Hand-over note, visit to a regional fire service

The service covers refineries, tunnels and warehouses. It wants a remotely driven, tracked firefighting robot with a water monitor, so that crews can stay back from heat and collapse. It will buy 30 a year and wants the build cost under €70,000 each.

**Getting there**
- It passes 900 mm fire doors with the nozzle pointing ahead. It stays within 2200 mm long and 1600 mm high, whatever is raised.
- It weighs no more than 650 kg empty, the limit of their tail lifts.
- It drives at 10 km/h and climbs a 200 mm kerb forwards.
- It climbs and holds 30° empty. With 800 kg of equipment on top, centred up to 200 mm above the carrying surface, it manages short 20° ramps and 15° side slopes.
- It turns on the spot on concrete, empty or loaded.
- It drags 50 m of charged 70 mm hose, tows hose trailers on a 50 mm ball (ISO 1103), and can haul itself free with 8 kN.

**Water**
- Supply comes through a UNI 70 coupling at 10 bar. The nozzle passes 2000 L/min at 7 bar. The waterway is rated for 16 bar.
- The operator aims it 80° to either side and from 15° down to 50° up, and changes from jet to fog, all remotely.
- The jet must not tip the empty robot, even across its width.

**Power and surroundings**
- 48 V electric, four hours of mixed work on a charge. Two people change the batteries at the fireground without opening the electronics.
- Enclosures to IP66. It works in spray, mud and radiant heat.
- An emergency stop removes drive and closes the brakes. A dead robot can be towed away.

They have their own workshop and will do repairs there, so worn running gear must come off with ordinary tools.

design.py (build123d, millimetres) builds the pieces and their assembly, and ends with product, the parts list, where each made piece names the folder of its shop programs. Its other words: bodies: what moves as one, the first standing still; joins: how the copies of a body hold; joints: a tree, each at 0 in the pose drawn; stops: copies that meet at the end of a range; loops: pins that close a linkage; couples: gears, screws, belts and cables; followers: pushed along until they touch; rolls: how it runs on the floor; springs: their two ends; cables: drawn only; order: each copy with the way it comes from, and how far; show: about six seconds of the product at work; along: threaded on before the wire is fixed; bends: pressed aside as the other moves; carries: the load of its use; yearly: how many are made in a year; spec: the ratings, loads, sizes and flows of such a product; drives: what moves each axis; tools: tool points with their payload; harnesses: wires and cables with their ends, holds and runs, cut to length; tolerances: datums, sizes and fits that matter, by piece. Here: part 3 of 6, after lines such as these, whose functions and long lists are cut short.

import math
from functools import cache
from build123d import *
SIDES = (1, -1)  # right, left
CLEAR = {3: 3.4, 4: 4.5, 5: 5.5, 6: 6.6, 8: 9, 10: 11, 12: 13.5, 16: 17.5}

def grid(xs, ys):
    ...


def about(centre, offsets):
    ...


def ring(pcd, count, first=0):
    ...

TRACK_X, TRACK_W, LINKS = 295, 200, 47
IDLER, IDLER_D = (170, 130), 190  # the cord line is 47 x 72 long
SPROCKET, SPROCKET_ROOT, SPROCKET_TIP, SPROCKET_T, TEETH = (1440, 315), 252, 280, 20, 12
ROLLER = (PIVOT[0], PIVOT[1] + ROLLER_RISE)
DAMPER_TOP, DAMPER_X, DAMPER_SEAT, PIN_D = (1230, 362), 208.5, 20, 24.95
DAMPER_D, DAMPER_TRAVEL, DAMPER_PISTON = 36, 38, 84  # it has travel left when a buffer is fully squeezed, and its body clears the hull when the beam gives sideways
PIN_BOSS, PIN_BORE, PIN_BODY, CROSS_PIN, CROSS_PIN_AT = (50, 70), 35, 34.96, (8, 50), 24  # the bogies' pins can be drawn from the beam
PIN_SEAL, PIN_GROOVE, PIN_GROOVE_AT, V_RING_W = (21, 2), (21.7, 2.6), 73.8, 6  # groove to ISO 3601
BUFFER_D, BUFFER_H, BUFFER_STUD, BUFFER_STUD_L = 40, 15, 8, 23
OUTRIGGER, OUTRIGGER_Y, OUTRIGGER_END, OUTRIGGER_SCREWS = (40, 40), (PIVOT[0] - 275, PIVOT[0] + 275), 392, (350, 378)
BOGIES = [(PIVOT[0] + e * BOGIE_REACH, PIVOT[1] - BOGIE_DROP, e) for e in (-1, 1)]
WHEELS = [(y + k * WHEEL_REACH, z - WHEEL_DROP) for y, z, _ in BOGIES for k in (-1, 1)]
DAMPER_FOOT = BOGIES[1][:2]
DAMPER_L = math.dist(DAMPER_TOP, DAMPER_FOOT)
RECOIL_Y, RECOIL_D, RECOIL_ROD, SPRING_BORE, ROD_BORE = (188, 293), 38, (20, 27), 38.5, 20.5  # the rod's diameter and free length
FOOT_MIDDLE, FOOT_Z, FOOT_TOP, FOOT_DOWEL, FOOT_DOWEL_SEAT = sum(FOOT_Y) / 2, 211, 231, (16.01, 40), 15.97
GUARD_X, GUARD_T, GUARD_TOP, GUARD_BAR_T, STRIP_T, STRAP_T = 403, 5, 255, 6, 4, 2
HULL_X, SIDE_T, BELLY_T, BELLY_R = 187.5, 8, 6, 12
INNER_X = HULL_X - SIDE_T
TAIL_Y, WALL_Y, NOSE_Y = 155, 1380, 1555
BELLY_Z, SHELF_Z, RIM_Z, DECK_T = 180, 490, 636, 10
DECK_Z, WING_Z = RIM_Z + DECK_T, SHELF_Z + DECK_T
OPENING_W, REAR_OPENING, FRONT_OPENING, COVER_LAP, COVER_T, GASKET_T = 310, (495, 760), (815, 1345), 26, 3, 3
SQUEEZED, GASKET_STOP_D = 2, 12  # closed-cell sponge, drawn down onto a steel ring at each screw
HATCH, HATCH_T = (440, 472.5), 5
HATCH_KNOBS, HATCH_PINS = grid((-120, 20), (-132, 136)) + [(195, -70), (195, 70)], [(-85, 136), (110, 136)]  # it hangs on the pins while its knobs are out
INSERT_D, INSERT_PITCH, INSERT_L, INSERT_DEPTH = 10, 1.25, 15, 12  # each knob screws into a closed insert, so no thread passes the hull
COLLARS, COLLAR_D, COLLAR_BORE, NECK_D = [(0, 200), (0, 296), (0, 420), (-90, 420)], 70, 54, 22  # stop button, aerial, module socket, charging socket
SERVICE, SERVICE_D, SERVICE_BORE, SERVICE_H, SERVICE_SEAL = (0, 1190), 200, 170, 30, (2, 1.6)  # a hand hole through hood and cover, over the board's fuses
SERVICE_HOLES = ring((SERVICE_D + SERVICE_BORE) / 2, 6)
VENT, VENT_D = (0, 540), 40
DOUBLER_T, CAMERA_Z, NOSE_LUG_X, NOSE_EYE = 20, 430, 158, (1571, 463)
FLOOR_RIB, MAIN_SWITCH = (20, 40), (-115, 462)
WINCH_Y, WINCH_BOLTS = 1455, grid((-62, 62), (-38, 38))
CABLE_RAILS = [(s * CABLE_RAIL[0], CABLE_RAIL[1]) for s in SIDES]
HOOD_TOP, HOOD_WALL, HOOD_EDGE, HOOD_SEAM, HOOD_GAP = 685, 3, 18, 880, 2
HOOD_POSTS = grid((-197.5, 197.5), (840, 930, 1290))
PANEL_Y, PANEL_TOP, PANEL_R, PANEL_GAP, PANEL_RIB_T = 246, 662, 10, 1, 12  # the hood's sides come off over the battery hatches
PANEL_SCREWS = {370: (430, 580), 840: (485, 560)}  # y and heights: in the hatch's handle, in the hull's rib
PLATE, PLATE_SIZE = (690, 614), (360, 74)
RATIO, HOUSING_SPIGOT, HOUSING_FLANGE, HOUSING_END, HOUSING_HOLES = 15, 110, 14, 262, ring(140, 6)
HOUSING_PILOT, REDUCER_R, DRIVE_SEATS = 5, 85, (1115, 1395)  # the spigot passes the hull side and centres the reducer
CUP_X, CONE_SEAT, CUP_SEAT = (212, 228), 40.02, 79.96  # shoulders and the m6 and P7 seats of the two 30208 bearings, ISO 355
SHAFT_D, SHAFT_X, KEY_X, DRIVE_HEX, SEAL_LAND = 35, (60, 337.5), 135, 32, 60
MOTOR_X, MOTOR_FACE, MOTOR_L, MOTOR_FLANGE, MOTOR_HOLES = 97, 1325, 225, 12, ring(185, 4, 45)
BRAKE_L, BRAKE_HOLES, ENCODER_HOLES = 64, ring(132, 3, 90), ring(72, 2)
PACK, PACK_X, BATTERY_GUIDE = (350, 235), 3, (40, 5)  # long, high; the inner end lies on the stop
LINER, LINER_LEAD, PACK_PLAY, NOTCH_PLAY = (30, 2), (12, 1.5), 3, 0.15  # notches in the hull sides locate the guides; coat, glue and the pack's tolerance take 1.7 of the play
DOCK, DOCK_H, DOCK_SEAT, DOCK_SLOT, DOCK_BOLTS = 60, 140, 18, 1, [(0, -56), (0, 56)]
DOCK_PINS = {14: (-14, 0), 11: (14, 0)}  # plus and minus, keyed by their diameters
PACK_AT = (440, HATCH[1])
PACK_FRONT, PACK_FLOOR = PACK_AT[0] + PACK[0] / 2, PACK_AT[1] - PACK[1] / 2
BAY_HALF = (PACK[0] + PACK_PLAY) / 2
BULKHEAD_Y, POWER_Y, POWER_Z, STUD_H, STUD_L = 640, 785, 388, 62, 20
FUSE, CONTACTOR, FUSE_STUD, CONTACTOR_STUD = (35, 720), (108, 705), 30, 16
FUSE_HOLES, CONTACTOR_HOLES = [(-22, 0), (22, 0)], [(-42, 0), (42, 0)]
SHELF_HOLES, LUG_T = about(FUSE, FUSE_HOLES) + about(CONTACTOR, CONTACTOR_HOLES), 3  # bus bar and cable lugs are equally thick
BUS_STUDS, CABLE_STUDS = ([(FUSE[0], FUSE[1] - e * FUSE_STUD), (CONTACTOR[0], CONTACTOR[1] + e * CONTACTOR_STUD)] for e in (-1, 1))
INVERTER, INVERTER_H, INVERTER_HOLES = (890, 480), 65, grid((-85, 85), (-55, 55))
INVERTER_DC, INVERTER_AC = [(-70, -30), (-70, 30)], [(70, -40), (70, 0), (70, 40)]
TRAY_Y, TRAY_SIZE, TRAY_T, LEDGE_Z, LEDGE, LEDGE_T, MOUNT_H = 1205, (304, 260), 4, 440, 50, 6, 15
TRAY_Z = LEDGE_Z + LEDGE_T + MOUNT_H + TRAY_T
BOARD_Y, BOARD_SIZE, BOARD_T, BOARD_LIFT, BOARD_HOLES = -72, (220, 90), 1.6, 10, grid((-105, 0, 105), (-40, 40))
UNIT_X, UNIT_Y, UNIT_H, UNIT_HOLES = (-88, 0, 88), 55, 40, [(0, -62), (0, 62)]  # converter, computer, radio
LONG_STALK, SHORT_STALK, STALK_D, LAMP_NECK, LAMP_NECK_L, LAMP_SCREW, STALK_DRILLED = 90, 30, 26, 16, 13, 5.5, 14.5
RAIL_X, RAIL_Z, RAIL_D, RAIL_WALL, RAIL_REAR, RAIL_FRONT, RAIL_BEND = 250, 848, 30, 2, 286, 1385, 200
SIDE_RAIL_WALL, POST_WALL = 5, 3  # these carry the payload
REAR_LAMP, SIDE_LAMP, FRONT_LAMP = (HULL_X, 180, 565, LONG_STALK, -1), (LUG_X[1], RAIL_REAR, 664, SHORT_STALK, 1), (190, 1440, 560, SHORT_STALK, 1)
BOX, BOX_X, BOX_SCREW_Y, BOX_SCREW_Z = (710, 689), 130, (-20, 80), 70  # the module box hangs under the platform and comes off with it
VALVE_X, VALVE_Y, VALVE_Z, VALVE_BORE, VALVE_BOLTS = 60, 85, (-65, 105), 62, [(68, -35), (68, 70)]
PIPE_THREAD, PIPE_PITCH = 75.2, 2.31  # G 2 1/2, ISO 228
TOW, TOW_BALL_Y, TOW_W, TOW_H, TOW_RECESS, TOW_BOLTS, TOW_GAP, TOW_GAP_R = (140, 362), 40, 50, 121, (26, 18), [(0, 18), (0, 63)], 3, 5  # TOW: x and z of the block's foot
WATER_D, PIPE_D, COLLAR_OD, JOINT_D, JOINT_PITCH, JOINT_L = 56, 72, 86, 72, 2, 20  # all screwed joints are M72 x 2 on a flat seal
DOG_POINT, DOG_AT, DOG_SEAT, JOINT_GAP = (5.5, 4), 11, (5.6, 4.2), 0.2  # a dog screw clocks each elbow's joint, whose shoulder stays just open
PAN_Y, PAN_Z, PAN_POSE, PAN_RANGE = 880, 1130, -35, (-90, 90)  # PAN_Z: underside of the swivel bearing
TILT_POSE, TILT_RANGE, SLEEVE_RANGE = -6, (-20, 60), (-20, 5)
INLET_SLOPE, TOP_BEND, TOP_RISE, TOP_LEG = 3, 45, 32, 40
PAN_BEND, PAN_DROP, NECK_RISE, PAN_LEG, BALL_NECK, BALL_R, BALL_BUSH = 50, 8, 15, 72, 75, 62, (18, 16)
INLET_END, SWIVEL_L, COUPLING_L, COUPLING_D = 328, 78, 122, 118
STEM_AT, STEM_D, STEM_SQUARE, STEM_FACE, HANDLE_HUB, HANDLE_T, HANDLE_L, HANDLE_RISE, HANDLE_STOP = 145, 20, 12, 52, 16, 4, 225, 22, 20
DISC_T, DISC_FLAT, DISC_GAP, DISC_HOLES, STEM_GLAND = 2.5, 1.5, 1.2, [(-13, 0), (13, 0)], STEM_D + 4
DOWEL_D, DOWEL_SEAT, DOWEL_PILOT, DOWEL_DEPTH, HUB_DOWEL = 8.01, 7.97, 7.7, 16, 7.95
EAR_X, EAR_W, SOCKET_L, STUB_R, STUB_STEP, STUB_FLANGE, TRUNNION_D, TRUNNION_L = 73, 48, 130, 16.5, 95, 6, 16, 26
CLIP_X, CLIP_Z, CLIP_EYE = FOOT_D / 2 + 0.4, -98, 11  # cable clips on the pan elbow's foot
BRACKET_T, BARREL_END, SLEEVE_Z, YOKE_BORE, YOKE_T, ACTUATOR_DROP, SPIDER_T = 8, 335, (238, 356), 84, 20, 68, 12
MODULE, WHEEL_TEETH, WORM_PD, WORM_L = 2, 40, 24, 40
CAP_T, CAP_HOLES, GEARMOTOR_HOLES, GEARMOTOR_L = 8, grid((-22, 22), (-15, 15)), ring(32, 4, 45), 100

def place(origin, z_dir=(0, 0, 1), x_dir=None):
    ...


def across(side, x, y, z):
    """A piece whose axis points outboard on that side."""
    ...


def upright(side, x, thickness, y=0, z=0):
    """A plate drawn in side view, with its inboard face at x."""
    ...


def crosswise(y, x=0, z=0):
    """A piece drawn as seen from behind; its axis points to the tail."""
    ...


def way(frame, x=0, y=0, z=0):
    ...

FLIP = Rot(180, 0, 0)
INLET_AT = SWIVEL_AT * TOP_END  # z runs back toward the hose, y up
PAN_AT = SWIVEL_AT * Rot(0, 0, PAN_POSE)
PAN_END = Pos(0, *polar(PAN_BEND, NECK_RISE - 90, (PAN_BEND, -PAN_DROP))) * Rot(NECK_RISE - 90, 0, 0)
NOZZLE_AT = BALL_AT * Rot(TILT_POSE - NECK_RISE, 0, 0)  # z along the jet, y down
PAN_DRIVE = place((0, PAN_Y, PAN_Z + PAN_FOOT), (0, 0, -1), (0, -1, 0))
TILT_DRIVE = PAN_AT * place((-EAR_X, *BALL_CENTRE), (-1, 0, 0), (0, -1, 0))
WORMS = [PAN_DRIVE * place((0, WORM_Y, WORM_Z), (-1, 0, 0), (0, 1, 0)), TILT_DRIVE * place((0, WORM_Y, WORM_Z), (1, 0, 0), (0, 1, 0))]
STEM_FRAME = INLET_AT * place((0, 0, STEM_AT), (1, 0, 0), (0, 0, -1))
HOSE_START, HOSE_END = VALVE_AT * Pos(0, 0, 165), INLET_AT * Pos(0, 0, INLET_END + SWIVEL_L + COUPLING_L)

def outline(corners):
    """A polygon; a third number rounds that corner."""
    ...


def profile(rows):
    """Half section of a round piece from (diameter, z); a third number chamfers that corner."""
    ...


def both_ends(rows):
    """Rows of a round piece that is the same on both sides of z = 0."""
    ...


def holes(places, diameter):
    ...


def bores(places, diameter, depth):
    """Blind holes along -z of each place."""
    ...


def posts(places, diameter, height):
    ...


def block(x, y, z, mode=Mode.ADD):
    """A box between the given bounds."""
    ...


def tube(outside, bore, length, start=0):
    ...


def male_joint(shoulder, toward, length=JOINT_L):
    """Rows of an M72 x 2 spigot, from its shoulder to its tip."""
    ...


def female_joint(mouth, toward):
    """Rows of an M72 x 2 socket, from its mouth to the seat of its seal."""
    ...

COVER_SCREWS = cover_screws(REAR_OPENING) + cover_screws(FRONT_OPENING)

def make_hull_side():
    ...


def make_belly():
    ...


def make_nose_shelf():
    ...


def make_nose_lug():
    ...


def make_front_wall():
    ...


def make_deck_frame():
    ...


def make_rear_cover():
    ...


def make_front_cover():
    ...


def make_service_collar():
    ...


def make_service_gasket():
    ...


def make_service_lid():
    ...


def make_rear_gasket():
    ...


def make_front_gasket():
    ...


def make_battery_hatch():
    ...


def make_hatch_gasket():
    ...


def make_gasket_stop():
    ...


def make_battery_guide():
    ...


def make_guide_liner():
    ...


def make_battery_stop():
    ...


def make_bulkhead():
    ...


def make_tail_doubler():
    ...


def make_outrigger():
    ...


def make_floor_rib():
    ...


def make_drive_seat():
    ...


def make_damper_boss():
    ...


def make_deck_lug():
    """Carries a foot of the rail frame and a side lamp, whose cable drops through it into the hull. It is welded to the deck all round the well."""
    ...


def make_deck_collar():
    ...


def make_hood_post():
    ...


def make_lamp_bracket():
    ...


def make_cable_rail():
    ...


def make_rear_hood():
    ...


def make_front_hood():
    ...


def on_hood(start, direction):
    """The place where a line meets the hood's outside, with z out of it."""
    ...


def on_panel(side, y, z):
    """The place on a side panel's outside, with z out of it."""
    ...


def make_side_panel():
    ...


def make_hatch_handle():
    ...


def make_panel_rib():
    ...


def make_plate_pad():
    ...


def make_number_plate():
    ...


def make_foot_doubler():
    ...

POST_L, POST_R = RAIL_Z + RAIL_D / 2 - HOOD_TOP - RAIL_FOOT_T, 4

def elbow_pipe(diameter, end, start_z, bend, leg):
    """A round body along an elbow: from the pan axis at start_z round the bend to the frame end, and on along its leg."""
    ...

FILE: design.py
def make_joint_seal():
    return tube(JOINT_D + 1, WATER_D + 4, 2.5)  # lodges in the relief behind the thread


def make_inlet_adaptor():
    with BuildPart() as adaptor:
        revolve(profile([(WATER_D, -JOINT_L), *male_joint(0, -1)[::-1], (96, 0, 1), (96, 22), (88, 30), (88, SWIVEL_L, 1), *female_joint(SWIVEL_L, -1), (WATER_D, SWIVEL_L - JOINT_L - 2)]), Axis.Z)
    return adaptor.part


BARREL_START, BARREL_SHOULDER = SOCKET_L - JOINT_L, SOCKET_L + BRACKET_T


def make_nozzle_barrel():
    step = SLEEVE_Z[0] + SLEEVE_RANGE[0]
    with BuildPart() as barrel:
        revolve(profile([(62, BARREL_START, 0.3), *male_joint(BARREL_SHOULDER, -1, JOINT_L + BRACKET_T)[::-1], (88, BARREL_SHOULDER, 1), (88, step, 2), (69.9, step), (69.9, 290), (64.7, 290), (64.7, 294), (69.9, 294),
                         (69.9, BARREL_END, 1), (64, BARREL_END), (WATER_D, BARREL_END - 4), (WATER_D, BARREL_START + SPIDER_T), (62, BARREL_START + SPIDER_T)]), Axis.Z)
    return barrel.part


def make_nozzle_sleeve():
    z0, z1 = SLEEVE_Z
    with BuildPart() as sleeve:  # forward it gathers the cone of water into a jet; back it lets it spread as fog
        revolve(profile([(70, z0, 1), (YOKE_BORE + 0.08, z0, 0.8), (YOKE_BORE + 0.08, z0 + YOKE_T), (92, z0 + YOKE_T), (92, z1, 2), (82, z1), (70, z1 - 6)]), Axis.Z)
    return sleeve.part


def make_nozzle_spider():
    with BuildPart() as spider:
        revolve(profile([(10, 0), (61.9, 0, 0.3), (61.9, SPIDER_T, 0.3), (10, SPIDER_T)]), Axis.Z)
        with BuildSketch() as windows:
            Circle(27)
            Circle(10, mode=Mode.SUBTRACT)
            with PolarLocations(18, 3):
                Rectangle(24, 5, mode=Mode.SUBTRACT)
            fillet(windows.vertices(), 3.5)
        extrude(amount=SPIDER_T, mode=Mode.SUBTRACT)
    return spider.part


BAFFLE_STEM = (BARREL_START + SPIDER_T, BARREL_END - 16)


def make_baffle_stem():
    stud = lambda z, e: [(16, z, 0.5), (7.8, z), (7.8, z + 2.5 * e), (10, z + 2.5 * e), (10, z + 14 * e, 1), (0, z + 14 * e)]
    with BuildPart() as stem:
        revolve(profile(stud(BAFFLE_STEM[0], -1)[::-1] + stud(BAFFLE_STEM[1], 1)), Axis.Z)
    return stem.part

def make_nozzle_baffle():
    with BuildPart() as baffle:  # its 5.6 ring gap passes 2000 L/min at 7 bar
        revolve(profile([(10, BAFFLE_STEM[1]), (16, BAFFLE_STEM[1]), (58, BARREL_END + 5), (58, BARREL_END + 9, 1), (10, BARREL_END + 9)]), Axis.Z)
    return baffle.part


def nozzle_lug(outside, bore, thickness, hole):
    with BuildPart() as lug:
        with BuildSketch():
            Circle(outside / 2)
            SlotCenterPoint((0, ACTUATOR_DROP - 15), (0, ACTUATOR_DROP), 28)
        extrude(amount=thickness)
        holes([(0, 0)], bore)
        holes([(0, ACTUATOR_DROP)], hole)
    return lug.part


def make_actuator_bracket():
    return nozzle_lug(96, JOINT_D + 0.4, BRACKET_T, 8)


def make_sleeve_yoke():
    with BuildPart() as yoke:
        add(nozzle_lug(106, YOKE_BORE, YOKE_T, CLEAR[5]))
        bores([crosswise(-53, 0, YOKE_T / 2)], 6, 13)
    return yoke.part


# Standard parts

KEY_SIZE = {3: 2.5, 4: 3, 5: 4, 6: 5, 8: 6, 10: 8, 12: 10, 16: 14}
SPANNER = {5: 8, 6: 10, 8: 13, 10: 16, 12: 18}


def hexagon(flats, z0, z1, mode=Mode.ADD):
    extrude(Plane.XY.offset(z0) * outline(ring(flats / math.cos(math.pi / 6), 6)), z1 - z0, mode=mode)


def socket_screw(d, length, head, top, key):
    with BuildPart() as screw:
        revolve(profile([(0, -length), (d, -length, 0.1 * d), *head, (0, top)]), Axis.Z)
        hexagon(key, top - 0.38 * d, top, Mode.SUBTRACT)
    return screw.part


def cap_screw(d, length):  # ISO 4762
    head = {3: 5.5, 4: 7, 5: 8.5, 6: 10, 8: 13, 10: 16, 12: 18, 16: 24}[d]
    return socket_screw(d, length, [(d, 0), (head, 0), (head, d, 0.1 * d)], d, KEY_SIZE[d])


def button_screw(d, length):  # ISO 7380
    return socket_screw(d, length, [(d, 0), (1.75 * d, 0), (1.75 * d, 0.1 * d), (1.4 * d, 0.35 * d), (0.8 * d, 0.55 * d)], 0.55 * d, 0.6 * d)


def sunk_screw(d, length):  # ISO 10642
    return socket_screw(d, length, [(d, -0.62 * d), (2.24 * d, 0)], 0, 0.6 * d)


def set_screw(d, length):  # ISO 4026
    return socket_screw(d, length, [(d, 0)], 0, d / 2)


def dog_screw():  # ISO 4028 M8 x 12; z = 0 is the root of its dog
    with BuildPart() as screw:
        revolve(profile([(0, -DOG_POINT[1]), (DOG_POINT[0], -DOG_POINT[1], 0.5), (DOG_POINT[0], 0), (8, 0, 0.8), (8, 8), (0, 8)]), Axis.Z)
        hexagon(4, 5, 8, Mode.SUBTRACT)
    return screw.part


def hex_bolt(d, length):  # ISO 4017
    with BuildPart() as bolt:
        revolve(profile([(0, -length), (d, -length, 0.6), (d, 0), (0, 0)]), Axis.Z)
        hexagon(SPANNER[d], 0, 0.625 * d)
    return bolt.part


def nut(d, height):
    with BuildPart() as part:
        hexagon(SPANNER[d], 0, height)
        holes([(0, 0)], d)
    return part.part


def turned(rows):
    with BuildPart() as part:
        revolve(profile(rows), Axis.Z)
    return part.part


def flanged_bush(bore, outside, length, flange):  # ISO 3547; the flange lies on z = 0
    wall = (outside - bore) / 2
    return turned([(bore, wall - length), (outside, wall - length, 0.4), (outside, 0), (flange, 0), (flange, wall), (bore, wall, 0.6)])


def o_ring(bore, cord):
    with BuildPart() as seal:
        Torus((bore + cord) / 2, cord / 2)
    return seal.part


def parallel_key(width, height, length):  # DIN 6885 A
    with BuildPart() as key:
        with BuildSketch(Plane.YZ):
            SlotOverall(length, width, rotation=90)
        extrude(amount=height)
    return key.part


def cable_gland(thread, bore):
    with BuildPart() as gland:
        revolve(profile([(0, -7), (thread, -7), (thread, 7), (thread + 3, 7), (thread + 3, 19, 2.5), (0, 19)]), Axis.Z)
        hexagon(thread + 4, 0, 4)
        holes([(0, 0)], bore)
    return gland.part


def make_cable_clip():
    """Its eye lies along x."""
    with BuildPart() as clip:
        posts([(0, 0, -8)], 5, 8)
        hexagon(8, 0, CLIP_EYE - 4)
        add(place((-5, 0, CLIP_EYE), (1, 0, 0)) * tube(11, 6, 10))
    return clip.part


# Taper roller bearing 30208, from its data sheet
CONE_BORE = 40  # bore
CONE_OD = 80  # outside diameter
CONE_T = 19.75  # width in all, back to back
CONE_B = 18  # width of the inner ring
CONE_CW = 16  # width of the outer ring
CONE_RI = 1.5  # inner ring: corner radius at the back, smallest
CONE_RO = 1.5  # outer ring: corner radius at the back, smallest
CONE_ROLLER = 9.4  # roller diameter, middle
CONE_N = 17  # rollers
CONE_ANGLE = 13.856  # outer raceway from the axis
CONE_LEAN = 11.992  # roller axis from the shaft's axis
CONE_APEX = -131.026  # height where the cones meet
CONE_S = 144.387  # from there to the roller's middle


def make_cone_outer_ring():
    slope = math.tan(math.radians(CONE_ANGLE))
    with BuildPart() as ring:
        Cylinder(CONE_OD / 2, CONE_CW, align=(Align.CENTER, Align.CENTER, Align.MIN))
        fillet(ring.edges().filter_by(GeomType.CIRCLE).sort_by(Axis.Z)[0], CONE_RO)
        Cone(0.04 - CONE_APEX * slope, 0.04 + (CONE_CW - CONE_APEX) * slope, CONE_CW, align=(Align.CENTER, Align.CENTER, Align.MIN), mode=Mode.SUBTRACT)
    return ring.part


def make_cone_inner_ring():
    half = math.radians(CONE_ANGLE - CONE_LEAN)  # the roller's own taper
    slope = math.tan(math.radians(CONE_LEAN) - half)
    long = 0.68 * CONE_B
    low, high = CONE_T - 0.87 * CONE_B, CONE_T - 0.19 * CONE_B  # the raceway lies between two ribs
    r_low, r_high = (low - CONE_APEX) * slope + 0.05, (high - CONE_APEX) * slope + 0.05
    cage = (CONE_BORE + CONE_OD) / 4 + 0.2 * CONE_ROLLER
    flare = 0.41 * CONE_B * math.tan(math.radians(CONE_LEAN))
    with BuildPart() as ring:
        with Locations((0, 0, (low + high) / 2)):
            Cone(cage - flare, cage + flare, 0.82 * CONE_B)
            Cone(cage - flare - 0.12 * CONE_ROLLER, cage + flare - 0.12 * CONE_ROLLER, 0.82 * CONE_B, mode=Mode.SUBTRACT)
        with Locations(*[Rot(0, 0, 360 * k / CONE_N) * Pos(0, 0, CONE_APEX) * Rot(0, CONE_LEAN, 0) * Pos(0, 0, CONE_S) for k in range(CONE_N)]):
            Cone((CONE_S - long / 2) * math.tan(half), (CONE_S + long / 2) * math.tan(half), long)
        with BuildSketch(Plane.XZ):
            Polygon((CONE_BORE / 2, CONE_T - CONE_B), (r_low + 0.12 * CONE_ROLLER, CONE_T - CONE_B), (r_low + 0.12 * CONE_ROLLER, low), (r_low, low), (r_high, high),
                    (r_high + 0.35 * CONE_ROLLER, high), (r_high + 0.35 * CONE_ROLLER, CONE_T), (CONE_BORE / 2, CONE_T), align=None)
        revolve(axis=Axis.Z)
        fillet(ring.edges().filter_by(GeomType.CIRCLE).group_by(Axis.Z)[-1].sort_by(SortBy.RADIUS)[0], CONE_RI)
    return ring.part


def make_shaft_nut():  # KM 8, ISO 2982
    with BuildPart() as part:
        revolve(profile([(40, 0), (58, 0), (58, 9, 3), (40, 9)]), Axis.Z)
        with PolarLocations(29, 4):
            Box(5, 6, 20, mode=Mode.SUBTRACT)
    return part.part


def make_snap_ring():
    with BuildPart() as clip:
        add(tube(88, 76.5, 2.5))
        block((-4.5, 4.5), (0, 50), (0, 3), Mode.SUBTRACT)
    return clip.part


def lip_seal(bore, outside, width):  # DIN 3760; its open side is at z = 0
    at = lambda part: bore + part * (outside - bore)
    return turned([(bore, 0), (at(0.15), 0), (at(0.25), 0.75 * width), (at(0.8), 0.75 * width), (at(0.8), 0), (outside, 0, width / 16), (outside, width), (at(0.1), width), (bore, 0.375 * width)])


def dowel(diameter, length):  # ISO 8734
    return turned([(0, 0), (diameter, 0, 0.6), (diameter, length, 0.6), (0, length)])


def make_cross_pin():  # ISO 8752
    d, length = CROSS_PIN
    with BuildPart() as pin:
        revolve(profile([(d - 3, -length), (d, -length, 0.8), (d, 0, 0.8), (d - 3, 0)]), Axis.Z)
        block((-0.5, 0.5), (-d, 0), (-length, 0), Mode.SUBTRACT)
    return pin.part


def make_v_ring():
    bore, lip = PIN_BODY - 1, V_RING_W + 0.2  # it is stretched over the pin, and presses on the bogie's plate
    return turned([(bore, 0), (41, 0), (43, 3.4), (37.5, 3.7), (43.6, lip - 0.5), (43, lip), (35.8, 4.2), (bore, 4)])


def make_hatch_insert():
    return turned([(0, -INSERT_L), (INSERT_D, -INSERT_L, 1), (INSERT_D, 0), (6, 0), (6, -INSERT_DEPTH), (0, -INSERT_DEPTH)])


def capped_bolt(length):
    return turned([(0, 1 - length), (6, 1 - length, 0.6), (6, 0), (46, 0), (46, 1), (40, 2.2), (24, 3), (0, 3)])


def make_bump_stop():
    return turned([(0, -BUFFER_H), (BUFFER_D, -BUFFER_H), (BUFFER_D, 0), (BUFFER_STUD, 0), (BUFFER_STUD, BUFFER_STUD_L), (0, BUFFER_STUD_L)])


def make_tray_mount():
    return turned([(0, -10), (6, -10), (6, 0), (20, 0), (20, MOUNT_H), (6, MOUNT_H), (6, MOUNT_H - 7), (0, MOUNT_H - 7)])


def make_board_post():
    with BuildPart() as post:
        hexagon(5.5, 0, BOARD_LIFT)
        posts([(0, 0, -6)], 3, 6)
        bores([(0, 0, BOARD_LIFT)], 3, 6)
    return post.part


def make_hatch_knob():
    with BuildPart() as knob:
        with BuildSketch(Plane.XY.offset(10)) as wings:
            Circle(9)
            with PolarLocations(11, 3):
                SlotOverall(20, 10)
        extrude(amount=14)
        posts([(0, 0)], 17, 10)
        posts([(0, 0, -16)], 6, 16)
    return knob.part


def make_post_plug():
    ribs = RAIL_D - 2 * POST_WALL + 0.08
    with BuildPart() as plug:
        with BuildSketch():
            RectangleRounded(RAIL_D, RAIL_D, POST_R)
        extrude(amount=3)
        with BuildSketch():
            RectangleRounded(ribs, ribs, 2)
        extrude(amount=-14)
    return plug.part


# Units, bought complete


def damper_eye():
    return Rot(0, 90, 0) * turned(both_ends([(25, DAMPER_SEAT / 2 - 0.2, 1), (38, DAMPER_SEAT / 2 - 0.2)]))


def make_damper_body():
    floor = DAMPER_PISTON - DAMPER_TRAVEL - 2
    with BuildPart() as body:
        add(damper_eye())
        revolve(profile([(0, 15), (16, 15), (16, 22), (DAMPER_D, 26), (DAMPER_D, 150, 2), (20.1, 150), (20.1, floor), (0, floor)]), Axis.Z)
    return body.part


def make_damper_rod():
    with BuildPart() as rod:
        add(Pos(0, 0, DAMPER_L) * damper_eye())
        revolve(profile([(0, DAMPER_PISTON), (20, DAMPER_PISTON, 1), (20, DAMPER_L - 24), (16, DAMPER_L - 22), (16, DAMPER_L - 15), (0, DAMPER_L - 15)]), Axis.Z)
    return rod.part


RECOIL_FACE = RECOIL_Y[0] + RECOIL_ROD[1]
RECOIL_GUIDE = RECOIL_FACE + 25


def make_recoil_spring():
    bore, floor = RECOIL_ROD[0] + 0.1, RECOIL_Y[1] - 12
    return turned([(bore, RECOIL_FACE), (RECOIL_D, RECOIL_FACE, 1), (RECOIL_D, RECOIL_Y[1], 1), (0, RECOIL_Y[1]), (0, floor), (26.1, floor), (26.1, RECOIL_GUIDE), (bore, RECOIL_GUIDE)])


def make_recoil_rod():
    return turned([(0, RECOIL_Y[0]), (RECOIL_ROD[0], RECOIL_Y[0], 1), (RECOIL_ROD[0], RECOIL_GUIDE), (26, RECOIL_GUIDE), (26, RECOIL_GUIDE + 10), (0, RECOIL_GUIDE + 10)])


REDUCER_HALF, REDUCER_BACK = INNER_X - MOTOR_X, SPROCKET[0] - MOTOR_FACE
REDUCER_INPUT = place((0, -REDUCER_BACK, 0), (0, -1, 0), (1, 0, 0))
REDUCER_SCREWS = [across(s, REDUCER_HALF, 0, 0) * Pos(*p) for s in SIDES for p in HOUSING_HOLES] + [REDUCER_INPUT * Pos(*p) for p in MOTOR_HOLES]


def make_reducer_case():
    with BuildPart() as case:
        extrude(Plane.YZ * outline([(-REDUCER_BACK, -REDUCER_R), (86, -REDUCER_R, 80), (86, REDUCER_R, 80), (-REDUCER_BACK, REDUCER_R)]), REDUCER_HALF, both=True)
        bores([across(s, REDUCER_HALF, 0, 0) for s in SIDES], HOUSING_SPIGOT, HOUSING_PILOT + 1)
        bores([across(1, 56, 0, 0)], 150, 112)
        bores([across(1, REDUCER_HALF, 0, 0)], 55.1, 2 * REDUCER_HALF)
        bores([REDUCER_INPUT], 110, 4)
        bores([REDUCER_INPUT], 40.1, 60)
        bores([REDUCER_INPUT * Pos(0, 0, -19.9)], 50.2, 10.2)
        bores(REDUCER_SCREWS, 10, 20)
    return case.part


def make_reducer_output():
    """Hollow shaft and crown wheel."""
    with BuildPart() as output:
        revolve(profile([(SHAFT_D, -REDUCER_HALF, 1), (55, -REDUCER_HALF), (55, -55.9), (66, -55.9), (66, -45), (55, -45), (55, 22), (80, 22), (90, 15.4), (144, 22.2), (144, 42), (66, 48), (66, 55.9), (55, 55.9),
                         (55, REDUCER_HALF), (SHAFT_D, REDUCER_HALF, 1)]), Axis.Z)
        block((0, 20.8), (-5, 5), (-REDUCER_HALF, REDUCER_HALF), Mode.SUBTRACT)
    return output.part


def make_reducer_input():
    """Hollow pinion shaft."""
    with BuildPart() as pinion:
        revolve(profile([(24, -5), (40, -5), (40, -20), (50, -20), (50, -30), (40, -30), (40, -46), (42, -46), (30, -70), (0, -70), (0, -46), (24, -46)]), Axis.Z)
        block((0, 15.3), (-4, 4), (-46, 0), Mode.SUBTRACT)
    return pinion.part


MOTOR_LEADS, PROBE_LEAD = [(x, 95, 110) for x in (-22, 0, 22)], (35, 88, 110)


def make_motor_stator():
    with BuildPart() as stator:
        with BuildSketch():
            RectangleRounded(156, 156, 14)
        extrude(amount=MOTOR_FLANGE)
        fins = [row for z in range(24, 204, 20) for row in ((144, z), (156, z), (156, z + 10), (144, z + 10))]
        revolve(profile([(0, -3), (109.96, -3), (109.96, 0), (144, 0), *fins, (144, 204), (156, 204), (156, MOTOR_L, 2), (0, MOTOR_L)]), Axis.Z)
        block((-40, 40), (55, 110), (38, MOTOR_LEADS[0][2]))
        block((-25, 25), (-REDUCER_R, -70), (204, MOTOR_L - 2))  # foot
        revolve(profile([(0, -3), (30.1, -3), (30.1, 25), (88, 25), (88, 200), (30.1, 200), (30.1, MOTOR_L), (0, MOTOR_L)]), Axis.Z, mode=Mode.SUBTRACT)
        bores([(*p, MOTOR_FLANGE) for p in MOTOR_HOLES], CLEAR[10], MOTOR_FLANGE)
        bores([(*p, MOTOR_L) for p in BRAKE_HOLES], 6, 14)
    return stator.part


def make_motor_rotor():
    end = MOTOR_L + BRAKE_L
    with BuildPart() as rotor:
        revolve(profile([(0, -44), (23.98, -44, 1), (23.98, -4), (30, -4), (30, 25.1), (40, 25.1), (40, 40), (86.6, 40), (86.6, 185), (40, 185), (40, 199.9), (30, 199.9), (30, MOTOR_L),
                         (24.98, MOTOR_L), (24.98, end - 5), (12, end - 5), (12, end + 16, 0.5), (0, end + 16)]), Axis.Z)
        block((8, 15), (-4, 4), (-40, -8))  # keys for the pinion and the brake
        block((8, 15.5), (-4, 4), (MOTOR_L + 2, MOTOR_L + 25))
    return rotor.part


def make_brake_body():
    with BuildPart() as brake:
        revolve(profile([(44, 0), (148, 0), (148, BRAKE_L, 2), (44, BRAKE_L), (44, 19.1), (120, 19.1), (120, 8.9), (44, 8.9)]), Axis.Z)
        holes(BRAKE_HOLES, CLEAR[6])
        bores([(*p, BRAKE_L) for p in ENCODER_HOLES], 4, 10)
    return brake.part


def make_brake_disc():
    with BuildPart() as disc:
        revolve(profile([(25, 1), (42, 1), (42, 9), (115, 9), (115, 19), (42, 19), (42, 26), (25, 26)]), Axis.Z)
        block((0, 15.8), (-4, 4), (0, 30), Mode.SUBTRACT)
    return disc.part


def make_encoder():
    with BuildPart() as encoder:
        revolve(profile([(12.4, 0), (84, 0), (84, 3), (58, 3), (58, 26, 2), (0, 26), (0, 17), (12.4, 17)]), Axis.Z)
        holes(ENCODER_HOLES, CLEAR[4])
    return encoder.part


PACK_W = HULL_X - PACK_X
DOCK_AT = across(1, -PACK_W / 2, (PACK[0] - DOCK) / 2, 0)


def make_battery_pack():
    with BuildPart() as pack:
        with BuildSketch(Plane.YZ):
            RectangleRounded(*PACK, 9)
        extrude(amount=PACK_W / 2, both=True)
        with BuildSketch(Plane.YZ.offset(PACK_W / 2)), Locations((-100, 0), (100, 0)):  # two bar handles, sunk, with room for a gloved hand
            RectangleRounded(120, 90, 12)
        extrude(amount=-50, mode=Mode.SUBTRACT)
        posts([crosswise(y + 62, PACK_W / 2 - 10) for y in (-100, 100)], 18, 124)
        block((-PACK_W, DOCK - PACK_W / 2 + 0.5), (PACK[0] / 2 - DOCK - PACK_PLAY, PACK[0]), (-DOCK_H / 2 - PACK_PLAY, DOCK_H / 2 + PACK_PLAY), Mode.SUBTRACT)
        for pin, spot in DOCK_PINS.items():  # its sockets float by the bay's play each way, so the guides alone carry it
            bores([DOCK_AT * Pos(*spot, DOCK + 27)], pin + 2 * PACK_PLAY, 27)
    return pack.part


def make_pack_dock():
    with BuildPart() as dock:  # the pack slides onto its pins
        block((-DOCK / 2, DOCK / 2), (-DOCK_H / 2, DOCK_H / 2), (0, DOCK))
        block((DOCK / 2 - DOCK_SLOT, DOCK), (5 - DOCK_H / 2, DOCK_H / 2 - 5), (3, DOCK - 3), Mode.SUBTRACT)
        for pin, spot in DOCK_PINS.items():
            posts([spot], pin, DOCK + 25)
        chamfer(dock.edges().group_by(Axis.Z)[-1], 2)
        holes(DOCK_BOLTS, CLEAR[6])
        bores([(*p, DOCK) for p in DOCK_BOLTS], 17, DOCK - DOCK_SEAT)
    return dock.part


def make_inverter():
    with BuildPart() as inverter:
        block((-100, 100), (-70, 70), (0, 14))
        with BuildSketch():
            RectangleRounded(190, 130, 12)
        extrude(amount=INVERTER_H - 10)
        posts(INVERTER_DC + INVERTER_AC, 20, INVERTER_H)
        posts(INVERTER_DC + INVERTER_AC, 8, INVERTER_H + 14)
        bores([Pos(*p) * FLIP for p in INVERTER_HOLES], 6, 12)
    return inverter.part


def stud_unit(body, studs, screws):
    with BuildPart() as unit:
        extrude(body, STUD_H - 10)
        with BuildSketch():
            SlotCenterToCenter(2 * screws[1][0], 14)
        extrude(amount=6)
        holes(screws, CLEAR[5])
        posts([(0, -studs), (0, studs)], 20, STUD_H)
        posts([(0, -studs), (0, studs)], 8, STUD_H + STUD_L)
    return unit.part


def make_main_fuse():
    return stud_unit(RectangleRounded(30, 88, 6), FUSE_STUD, FUSE_HOLES)


def make_contactor():
    return stud_unit(Circle(33), CONTACTOR_STUD, CONTACTOR_HOLES)


TAP_REACH, TAP_H, TAP_T = 36, 18, 2


def make_winch_fuse():
    with BuildPart() as fuse:  # its strap is bolted on the left contactor's switched stud
        with BuildSketch():
            SlotCenterPoint((TAP_REACH / 2, 0), (0, 0), 18)
        extrude(amount=TAP_T)
        block((TAP_REACH - 11, TAP_REACH + 11), (-11, 11), (0, TAP_H))
        holes([(0, 0)], 8.4)
    return fuse.part


def tray_unit(fins):
    with BuildPart() as unit:
        block((-38, 38), (-69, 69), (0, 3))
        block((-38, 38), (-55, 55), (0, UNIT_H))
        for k in range(fins):
            block((-32 + 68 * k / fins, -27 + 68 * k / fins), (0, 55), (UNIT_H - 8, UNIT_H), Mode.SUBTRACT)
        holes(UNIT_HOLES, CLEAR[4])
    return unit.part


def hollow_neck(diameter, length):
    revolve(profile([(0, -length), (diameter, -length, 1), (diameter, 0), (0, 0)]), Axis.Z)


def make_work_lamp():
    """Four lenses, shining along +x; the neck is on its side."""
    with BuildPart() as lamp:
        extrude(outline([(-24, -40, 30), (62, -40), (62, 40), (-24, 40, 30)]), 76)
        fillet([e for e in lamp.edges() if abs(e.center().Z - 38) > 37 and e.center().X < 61], 9)
        with BuildSketch(Plane.YZ.offset(62)), Locations((0, 38)):
            RectangleRounded(68, 64, 6)
        extrude(amount=-5, mode=Mode.SUBTRACT)
        hollow_neck(LAMP_NECK - 0.06, LAMP_NECK_L)
    return lamp.part


def make_lamp_lens():
    with BuildPart() as lens:
        with BuildSketch(Plane.YZ.offset(57)), Locations((0, 38)):
            RectangleRounded(68, 64, 6)
        extrude(amount=2)
        with Locations(*[place((60.5, y, 38 + z), (1, 0, 0)) for y, z in grid((-16, 16), (-15.5, 15.5))]):
            Cone(14.5, 10, 3)
    return lens.part


def make_camera():
    with BuildPart() as camera:
        with BuildSketch():
            RectangleRounded(112, 60, 5)
        extrude(amount=45)
        extrude(Plane.YZ * outline([(-30, 0), (-30, 45), (-54, 30, 6), (-54, 0)]), 51, both=True)  # the cowl over it
        bores([(0, 5, 45)], 24, 4)
        bores([(-23, -8, 45), (23, -8, 45)], 9, 2)
        hollow_neck(NECK_D, 16)
    return camera.part


def neck_nut(diameter, flats, height):
    with BuildPart() as part:
        hexagon(flats, 0, height)
        holes([(0, 0)], diameter)
    return part.part


def make_stop_button():
    return turned([(0, -36), (20, -36), (20, -10), (NECK_D, -10), (NECK_D, 0), (30, 0), (30, 6), (20, 6), (20, 11), (40, 11), (40, 16), (30, 21), (0, 22)])


def make_main_switch():
    return turned([(0, -34), (19, -34), (19, -16), (NECK_D, -16), (NECK_D, 0), (25, 0), (25, 2, 1), (0, 2)])


SOCKET_H = 12


def make_module_socket():
    return turned([(0, -16), (NECK_D, -16, 1), (NECK_D, 0), (28, 0), (28, 4, 1), (17, 4), (17, SOCKET_H), (0, SOCKET_H)])


def make_charging_socket():
    return turned([(0, -16), (NECK_D, -16, 1), (NECK_D, 0), (32, 0), (32, 4), (27, 4), (27, 6), (31, 6), (31, 22, 2), (0, 22)])  # with its cap on


def make_hull_vent():
    return turned([(0, -14), (VENT_D, -14, 1), (VENT_D, 0), (52, 0), (52, 6), (44, 6), (44, 9), (52, 9), (52, 18, 3), (0, 18)])


def make_aerial():
    return turned([(0, -16), (NECK_D, -16, 1), (NECK_D, 0), (124, 0, 2), (124, 14), (118, 16), (118, 40), (108, 52), (70, 56), (0, 57)])


BOX_Y, BOX_SOCKETS = (-100, 110), [(-52, 110, 45), (-60, -10, 85), (60, -10, 85)]
BOX_SCREWS = [across(s, BOX_X, y, BOX_SCREW_Z) for s in SIDES for y in BOX_SCREW_Y]


def make_module_box():
    with BuildPart() as box:
        with BuildSketch(), Locations((0, sum(BOX_Y) / 2)):
            RectangleRounded(2 * BOX_X, BOX_Y[1] - BOX_Y[0], 8)
        extrude(amount=85)
        fillet(box.faces().sort_by(Axis.Z)[-1].edges(), 4)
        posts([place((BOX_X, -70, 55), (1, 0, 0))], 22, 6)  # breather
        bores(BOX_SCREWS, 6, 12)
    return box.part


DRUM_AT, DRUM_HALF, ROPE_D, ROPE_EYE = place((0, 0, 52), (1, 0, 0)), 44, 5, place((0, 100.35, 42), (0, 1, 0), (1, 0, 0))


def make_winch():
    with BuildPart() as winch:
        add(DRUM_AT * Solid.revolve(profile([(0, -125), (80, -125, 5), (80, -56), (96, -56), (96, -DRUM_HALF), (30, -DRUM_HALF), (30, DRUM_HALF), (96, DRUM_HALF), (96, 110, 8), (0, 110)]), 360, Axis.Z))
        block((-72, 72), (-48, 48), (0, 6))
        block((-122, -58), (-18, 26), (80, 128))  # relay box
        block((-52, 52), (48, 78), (0, 6))
        block((-70, 70), (76, 92), (0, 72))  # fairlead
        block((-42, 42), (76, 92), (32, 52), Mode.SUBTRACT)
        posts([(x, 96, 16) for x in (-54, 54)], 18, 52)
        posts([place((-42, 94, z), (1, 0, 0)) for z in (24, 60)], 14, 84)
        bores([(*p, 6) for p in WINCH_BOLTS], CLEAR[8], 6)
        bores([(*p, 130) for p in WINCH_BOLTS], 18, 124)
    return winch.part


def make_winch_drum():
    end = DRUM_HALF - 0.1
    turns = [row for z in range(-40, 40, ROPE_D) for row in ((69, z), (72, z + 1.5), (72, z + ROPE_D - 1.5))]
    return turned([(30.1, -end), (86, -end), (86, -40), *turns, (69, 40), (86, 40), (86, end), (30.1, end)])


def make_rope_eye():
    with BuildPart() as eye:  # stowed against the fairlead
        revolve(profile([(0, 0), (30, 0), (30, 10, 2), (0, 10)]), Axis.Z)
        add(place((0, -6, 24), (0, 1, 0)) * tube(38, 20, 12))
    return eye.part


def make_tow_ball():  # 50 mm, ISO 1103
    with BuildPart() as ball:
        revolve(profile([(0, -28), (20, -28, 1), (20, 0), (44, 0), (44, 6), (28, 12), (28, 40), (0, 40)]), Axis.Z)
        with Locations((0, 0, 50)):
            Sphere(25)
    return ball.part


VALVE_BALL, RELIEF_THREAD, RELIEF_AT = 50, 42, place((-22, -VALVE_Y, 66), (0, -1, 0), (1, 0, 0))
OUTLET_AT = across(1, VALVE_X + 16, -8, 0)
VALVE_SCREWS = [across(s, VALVE_X, *p) for s in SIDES for p in VALVE_BOLTS]


def make_valve_body():
    with BuildPart() as body:
        block((-VALVE_X, VALVE_X), (-VALVE_Y, VALVE_Y), VALVE_Z)
        fillet(body.edges().filter_by(Axis.Z).group_by(Axis.Y)[0], 22)
        with BuildSketch(Plane.YZ.offset(VALVE_X)), Locations((-8, 0)):  # flange of the side outlet, which is blanked off
            RectangleRounded(106, 106, 12)
        extrude(amount=16)
        posts([place((VALVE_X, y - 8, z), (1, 0, 0)) for y, z in grid((-40, 40), (-40, 40))], 15, 23)
        bores([OUTLET_AT], 60, 12)
        Sphere(VALVE_BALL + 0.1, rotation=(0, 0, 45), mode=Mode.SUBTRACT)
        holes([(0, 0)], VALVE_BORE)
        bores([Pos(0, 0, VALVE_Z[1]), Pos(0, 0, VALVE_Z[0]) * FLIP], PIPE_THREAD, 20)
        bores([crosswise(-VALVE_Y)], 20.1, 50)
        bores([RELIEF_AT], RELIEF_THREAD, 15)
        bores([RELIEF_AT], 32, VALVE_Y)
        bores(VALVE_SCREWS, 10, 18)
    return body.part


def make_side_outlet():
    return turned([(46, -11), (60, -11), (60, 0), (78, 0), (78, 10), (68, 12), (68, 34, 2), (46, 34)])


def make_valve_lever():
    with BuildPart() as lever:
        Sphere(VALVE_BALL, rotation=(0, 0, 45))
        holes([(0, 0)], VALVE_BORE)
        posts([crosswise(-40)], 20, 46)
        posts([crosswise(-VALVE_Y - 0.5)], 44, 16)
        with BuildSketch(Plane.XZ.offset(VALVE_Y + 14)):
            SlotCenterPoint((11, 2), (22, 4), 28)
            SlotCenterPoint((60, -73), (98, -150), 18)
            with Locations((98, -150)):
                Circle(14)
        extrude(amount=14)
    return lever.part


def make_relief_valve():
    return turned([(0, -14), (RELIEF_THREAD, -14), (RELIEF_THREAD, 0), (62, 0), (62, 29), (78, 33), (78, 72, 4), (0, 72)])


INLET_DROP, INLET_BEND = 158, 52
INLET_MOUTH = crosswise(-INLET_BEND, 0, -INLET_DROP)


def make_inlet_elbow():
    start = INLET_BEND - INLET_DROP
    with BuildPart() as elbow:
        add(elbow_pipe(80, INLET_MOUTH, start, INLET_BEND, 10))
        revolve(profile([(0, start), (80, start), (80, VALVE_Z[0] - 22), (92, VALVE_Z[0] - 18), (92, VALVE_Z[0]), (PIPE_THREAD, VALVE_Z[0]), (PIPE_THREAD, VALVE_Z[0] + 18), (0, VALVE_Z[0] + 18)]), Axis.Z)
        add(INLET_MOUTH * Solid.revolve(profile([(0, 10), (80, 10), (80, 24), (92, 28), (92, 48), (82, 52), (82, 70), (104, 74), (104, 88), (90, 92), (90, 104), (108, 112), (108, 140, 2), (0, 140)]), 360, Axis.Z))
        add(elbow_pipe(66, INLET_MOUTH, start, INLET_BEND, 140), mode=Mode.SUBTRACT)
        bores([(0, 0, 0)], 66, -start)
        bores([INLET_MOUTH * Pos(0, 0, 140)], 92, 26)
    return elbow.part


HOSE_BORE, HOSE_D, HOSE_TAIL = 75, 96, 85


def hose_tail(start):
    return [(HOSE_BORE, start), (HOSE_BORE, start + HOSE_TAIL, 2), (VALVE_BORE, start + HOSE_TAIL)]


def make_lower_tail():
    top = VALVE_Z[1]
    return turned([(VALVE_BORE, top - 18), (PIPE_THREAD, top - 18), (PIPE_THREAD, top), (100, top), (100, top + 22), (112, top + 26), (112, top + 44), (98, top + 50), (98, top + 60), *hose_tail(top + 60)])


def make_hose_coupling():
    with BuildPart() as coupling:
        revolve(profile([(WATER_D, -JOINT_L), (JOINT_D, -JOINT_L, 1), (JOINT_D, 0), (112, 0, 3), (112, 26), (104, 28), (104, 33), (COUPLING_D, 35), (COUPLING_D, 50), (104, 52), (104, 58), (110, 60), (110, 80),
                         (90, 88), (90, COUPLING_L), *hose_tail(COUPLING_L), (WATER_D, 20)]), Axis.Z)
        posts([place((0, s * 50, 70), (0, s, 0)) for s in SIDES], 16, 18)  # lugs for the hose spanner
    return coupling.part


def make_coupling_latch():
    with BuildPart() as latch:  # the thumb lever that locks the coupling's two halves
        extrude(Plane.YZ * outline([(50, 35), (72, 35, 4), (72, -24), (63, -30), (63, -38), (84, -38, 6), (90, 45, 20), (92, 90, 3), (82, 90, 3), (76, 50, 4), (50, 50)]), 11, both=True)
        holes([(0, 0)], COUPLING_D)
    return latch.part


def make_hose():
    """Straight over both tails; between them its wire helix shows as ribs."""
    a, b = (end * Pos(0, 0, HOSE_TAIL) for end in (HOSE_START, HOSE_END))
    path = Edge.make_spline([a.position, (0, -176, 944), (0, -104, 1108), (0, 20, 1200), b.position], [Vector(way(a, z=1)), Vector(way(b, z=-1))])
    steps = 84
    stations = [(place(path @ (k / steps), path % (k / steps), (1, 0, 0)), HOSE_D + (k % 2) * (5 if k < 0.7 * steps else 1.5)) for k in range(steps + 1)]
    stations = [(HOSE_START, HOSE_D), *stations, (HOSE_END * FLIP, HOSE_D)]
    with BuildPart() as hose:
        add(Solid.make_loft([at * Wire.make_circle(d / 2) for at, d in stations], ruled=True), clean=False)
        add(Solid.make_loft([at * Wire.make_circle(HOSE_BORE / 2) for at, _ in stations], ruled=True), clean=False, mode=Mode.SUBTRACT)
    return hose.part


def make_hose_band():
    with BuildPart() as band:
        revolve(profile([(HOSE_D - 1, 0), (HOSE_D + 5, 0), (HOSE_D + 5, 19), (HOSE_D - 1, 19)]), Axis.Z)
        posts([place((-20, HOSE_D / 2 + 7, 9.5), (1, 0, 0))], 13, 40)
    return band.part


def make_gearmotor():
    with BuildPart() as motor:
        revolve(profile([(10.1, -2.5), (20.9, -2.5), (20.9, 0), (42, 0), (42, 42), (40, 43), (40, GEARMOTOR_L, 3), (0, GEARMOTOR_L), (0, 20), (10.1, 20)]), Axis.Z)
        bores([Pos(*p) * FLIP for p in GEARMOTOR_HOLES], 4, 9)
    return motor.part


def make_gearmotor_shaft():
    with BuildPart() as shaft:
        posts([(0, 0, -10.5)], 10, 30.4)
        for s in SIDES:
            block((-6, 6), sorted((s * 2.5, s * 6)), (-11, -2.7), Mode.SUBTRACT)
    return shaft.part


KNOB_SCREW = place((9, 0, 7), (1, 0, 0))


def make_hand_knob():
    with BuildPart() as knob:
        revolve(profile([(8, 0), (18, 0), (18, 12), (44, 14), (44, 26, 2), (0, 26), (0, 18), (8, 18)]), Axis.Z)
        holes(ring(50, 6), 14)
        bores([KNOB_SCREW], 4, 6)
    return knob.part


ACTUATOR_END = SLEEVE_Z[0] + SLEEVE_RANGE[0] - 2


def make_actuator_body():
    return turned([(0, SOCKET_L), (8, SOCKET_L), (8, BARREL_SHOULDER), (30, BARREL_SHOULDER, 1), (30, ACTUATOR_END, 2), (10.1, ACTUATOR_END), (10.1, 150), (0, 150)])


def make_actuator_rod():
    return turned([(0, 175), (10, 175), (10, SLEEVE_Z[0]), (5, SLEEVE_Z[0]), (5, SLEEVE_Z[0] + YOKE_T + 8), (0, SLEEVE_Z[0] + YOKE_T + 8)])


# Places of the groups; each list has the right side first

AXLES = [across(s, TRACK_X, *p) for s in SIDES for p in WHEELS]
AXLE_ENDS = [axle * end for axle in AXLES for end in (Pos(), FLIP)]
PINS = [across(s, TRACK_X, y, z) for s in SIDES for y, z, _ in BOGIES]
PIN_ENDS = [pin * end for pin in PINS for end in (Pos(), FLIP)]
IDLER_ENDS = [across(s, TRACK_X, *IDLER) * end for s in SIDES for end in (Pos(), FLIP)]
ROLLER_ENDS = [across(s, TRACK_X, *ROLLER) * end for s in SIDES for end in (Pos(), FLIP)]
DAMPER_EYES = [across(s, DAMPER_X, *DAMPER_TOP) for s in SIDES] + [across(-s, -DAMPER_X, *DAMPER_FOOT) for s in SIDES]
SLIDERS = [Pos(s * TRACK_X, 0, IDLER[1]) for s in SIDES]

SPRINGS = [place((s * TRACK_X, 0, IDLER[1]), (0, 1, 0), (1, 0, 0)) for s in SIDES]
DAMPERS = [place((s * DAMPER_X, *DAMPER_TOP), (0, DAMPER_FOOT[0] - DAMPER_TOP[0], DAMPER_FOOT[1] - DAMPER_TOP[1]), (1, 0, 0)) for s in SIDES]
SHAFTS = [across(s, 0, *SPROCKET) for s in SIDES]
CUPS = [shaft * seat for shaft in SHAFTS for seat in (Pos(0, 0, CUP_X[0]) * FLIP, Pos(0, 0, CUP_X[1]))]
MOTORS = [crosswise(MOTOR_FACE, s * MOTOR_X, SPROCKET[1]) for s in SIDES]
PACKS = [place((s * (PACK_X + PACK_W / 2), *PACK_AT), (0, 0, s), (s, 0, 0)) for s in SIDES]
DOCKS = [pack * DOCK_AT for pack in PACKS]
INVERTERS = [across(-s, -INNER_X, *INVERTER) for s in SIDES]
FUSES, CONTACTORS = ([Pos(s * x, y, POWER_Z) for s in SIDES] for x, y in (FUSE, CONTACTOR))
TRAY_AT = Pos(0, TRAY_Y, TRAY_Z)
BOARD_AT = TRAY_AT * Pos(0, BOARD_Y, BOARD_LIFT)
UNITS = [TRAY_AT * Pos(x, UNIT_Y) for x in UNIT_X]
COLLAR_TOPS = [Pos(*p, HOOD_TOP + 1) for p in COLLARS]
SERVICE_AT, VENT_AT, BOX_AT, WINCH_AT = Pos(*SERVICE, DECK_Z + SQUEEZED + COVER_T + SERVICE_H), crosswise(TAIL_Y, *VENT), Pos(0, *BOX), Pos(0, WINCH_Y, WING_Z)
TAP_AT = place((-CABLE_STUDS[1][0], CABLE_STUDS[1][1], POWER_Z + STUD_H + LUG_T + 6.8), x_dir=(-1, 0, 0))
BAY_CORNERS = [place((0, PACK_AT[0] - e * BAY_HALF, z), (up * e, 0, 0), (0, e, 0)) * Pos(-LINER[1], -LINER[1]) for z, up in ((PACK_FLOOR, 1), (PACK_FLOOR + PACK[1] + PACK_PLAY, -1)) for e in SIDES]
LINERS = [corner if s * way(corner, z=1)[0] > 0 else corner * place((0, 0, 0), (0, 0, -1), (0, 1, 0)) for s in SIDES for corner in BAY_CORNERS]
KNOBS = [across(s, HULL_X, *p) for s in SIDES for p in about(HATCH, HATCH_KNOBS)]
LAMP_ROWS = [(s, *lamp) for lamp in (REAR_LAMP, SIDE_LAMP, FRONT_LAMP) for s in SIDES]
STALK_ENDS = [place((s * (x + length), y, z), (s, 0, 0), (0, y - HOOD_SEAM, 0)) for s, x, y, z, length, _ in LAMP_ROWS]  # the set screws face the nearer end of the robot
LAMPS = [place((s * (x + length), y, z), (s, 0, 0), (0, beam, 0)) for s, x, y, z, length, beam in LAMP_ROWS]
TOW_AT = Pos(TOW[0], 0, TOW[1])
CAMERA_AT = place((0, NOSE_Y, CAMERA_Z), (0, 1, 0), (1, 0, 0))
SWITCH_AT = place((MAIN_SWITCH[0], NOSE_Y, MAIN_SWITCH[1]), (0, 1, 0), (1, 0, 0))
DRIVES = [PAN_DRIVE, TILT_DRIVE]
WORMS_TURNED = [WORMS[0] * Rot(0, 0, 180 + WHEEL_TEETH * PAN_POSE), WORMS[1] * Rot(0, 0, 180 - WHEEL_TEETH * TILT_POSE)]
WORM_ENDS = [worm * end for worm in WORMS for end in (Pos(), FLIP)]
TRUNNION_AT = NOZZLE_AT * place((EAR_X, 0, 0), (1, 0, 0), (0, 0, -1))
CLIPS = [PAN_AT * across(s, CLIP_X, 0, CLIP_Z) for s in SIDES] + [TRUNNION_AT * Pos(0, 0, STUB_FLANGE)]
STEM_ENDS = [STEM_FRAME, STEM_FRAME * FLIP]
DISC_AT = INLET_AT * Pos(0, 0, STEM_AT - DISC_FLAT)
JOINT_SEATS = [INLET_AT * Pos(0, 0, z) for z in (TOP_LEG, INLET_END, INLET_END + SWIVEL_L)] + [PAN_AT * PAN_END * Pos(0, 0, PAN_LEG), NOZZLE_AT * Pos(0, 0, SOCKET_L)]
OUTRIGGER_Z = GUARD_TOP - GUARD_T - OUTRIGGER[1] / 2


def copies(piece, places, z=0, spots=((0, 0),)):
    """The piece at each spot of each place, z along that place's axis."""
    return [at * Pos(*spot, z) * piece for at in places for spot in spots]


if __name__ == "__main__":
    plates = [on_panel(s, *PLATE) for s in SIDES]
    handles, ribs = ([place((0, y, 0), (0, -s, 0), (s, 0, 0)) for s in SIDES] for y in PANEL_SCREWS)
    assembly = Compound(children=[
        make_belly(),  # Belly-1
        *copies(make_hull_side(), [upright(s, INNER_X, SIDE_T) for s in SIDES]),  # Hull side
        Pos(0, 0, SHELF_Z) * make_nose_shelf(),  # Nose shelf-1
        *copies(make_nose_lug(), [upright(s, NOSE_LUG_X, DECK_T) for s in SIDES]),  # Nose lug
        crosswise(WALL_Y) * make_front_wall(),  # Front wall-1
        Pos(0, 0, RIM_Z) * make_deck_frame(),  # Deck frame-1
        make_bulkhead(),  # Bulkhead-1
        crosswise(TAIL_Y + BELLY_T + DOUBLER_T) * make_tail_doubler(),  # Tail doubler-1
        *copies(make_battery_guide(), BAY_CORNERS, 0, [(-BATTERY_GUIDE[1], -BATTERY_GUIDE[1])]),  # Battery guide
        *copies(make_guide_liner(), LINERS),  # Guide liner
        across(1, 0, PACK_AT[0], PACK_FLOOR) * make_battery_stop(),  # Battery stop-1
        *copies(make_cable_rail(), [crosswise(WALL_Y, *p) for p in CABLE_RAILS]),  # Cable rail
        *copies(make_outrigger(), [place((0, y, OUTRIGGER_Z), x_dir=(s, 0, 0)) for s in SIDES for y in OUTRIGGER_Y]),  # Outrigger
        *copies(make_floor_rib(), [crosswise(y + FLOOR_RIB[0] / 2, 0, BELLY_Z + BELLY_T) for y in OUTRIGGER_Y]),  # Floor rib
        *copies(make_drive_seat(), [crosswise(y, 0, BELLY_Z + BELLY_T) for y in DRIVE_SEATS]),  # Drive seat
        *copies(make_foot_doubler(), [place((s * INNER_X, FOOT_MIDDLE, FOOT_Z), (s, 0, 0), (0, s, 0)) for s in SIDES]),  # Foot doubler
        *copies(make_damper_boss(), DAMPER_EYES[:2], -DAMPER_SEAT / 2),  # Damper boss
        *copies(make_deck_lug(), [place((0, RAIL_REAR, DECK_Z), x_dir=(s, 0, 0)) for s in SIDES]),  # Deck lug
        *copies(make_deck_collar(), [Pos(*p, DECK_Z) for p in COLLARS]),  # Deck collar
        *copies(make_lamp_bracket(), [upright(s, FRONT_LAMP[0] - DECK_T, DECK_T, *FRONT_LAMP[1:3]) for s in SIDES]),  # Lamp bracket
        Pos(0, 0, DECK_Z) * make_rear_gasket(),  # Rear gasket-1
        Pos(0, 0, DECK_Z) * make_front_gasket(),  # Front gasket-1
        Pos(0, 0, DECK_Z + SQUEEZED) * make_rear_cover(),  # Rear cover-1
        Pos(0, 0, DECK_Z + SQUEEZED) * make_front_cover(),  # Front cover-1
        *copies(button_screw(6, 14), [Pos()], DECK_Z + SQUEEZED + COVER_T, COVER_SCREWS),  # Cover screw
        SERVICE_AT * Pos(0, 0, -SERVICE_H) * make_service_collar(),  # Service collar-1
        SERVICE_AT * make_service_gasket(),  # Service gasket-1
        SERVICE_AT * Pos(0, 0, SERVICE_SEAL[1]) * make_service_lid(),  # Service lid-1
        *copies(button_screw(6, 14), [SERVICE_AT], SERVICE_SEAL[1] + COVER_T, SERVICE_HOLES),  # Service screw
        VENT_AT * make_hull_vent(),  # Hull vent-1
        VENT_AT * Pos(0, 0, -BELLY_T - 5) * neck_nut(VENT_D, 46, 5),  # Vent nut-1
        *copies(make_hatch_insert(), KNOBS),  # Hatch insert
        *copies(make_gasket_stop(), KNOBS + [Pos(*p, DECK_Z) for p in COVER_SCREWS]),  # Gasket stop
        *copies(dowel(DOWEL_D, 20), [across(s, INNER_X, *p) for s in SIDES for p in about(HATCH, HATCH_PINS)]),  # Hatch pin
        *copies(make_hatch_gasket(), [upright(s, HULL_X, GASKET_T, *HATCH) for s in SIDES]),  # Hatch gasket
        *copies(make_battery_hatch(), [upright(s, HULL_X + SQUEEZED, HATCH_T, *HATCH) for s in SIDES]),  # Battery hatch
        *copies(make_hatch_knob(), KNOBS, SQUEEZED + HATCH_T),  # Hatch knob
        make_rear_hood(),  # Rear hood-1
        make_front_hood(),  # Front hood-1
        *copies(make_hood_post(), [Pos(*p, DECK_Z) for p in HOOD_POSTS]),  # Hood post
        *copies(tube(18, 6.4, 2), [Pos(*p, HOOD_TOP) for p in HOOD_POSTS]),  # Hood washer
        *copies(button_screw(6, 14), [Pos(*p, HOOD_TOP) for p in HOOD_POSTS], 1.7),  # Hood screw
        *copies(make_hatch_handle(), handles, -PANEL_RIB_T / 2),  # Hatch handle
        *copies(make_panel_rib(), ribs, -PANEL_RIB_T / 2),  # Panel rib
        *copies(make_side_panel(), [on_panel(1, 0, 0) * Pos(0, 0, -HOOD_WALL), on_panel(-1, 0, 0) * FLIP]),  # Side panel
        *copies(button_screw(5, 12), [on_panel(s, y, z) for s in SIDES for y, heights in PANEL_SCREWS.items() for z in heights]),  # Panel screw
        *copies(make_plate_pad(), plates),  # Plate pad
        *copies(make_number_plate(), plates, 2),  # Number plate
        *copies(turned([(0, 0), (26, 0), (26, 4, 1.5), (0, 4)]), [on_hood((182, 0, z), (0, 1, 0)) for z in (422, 456)]),  # Reflector
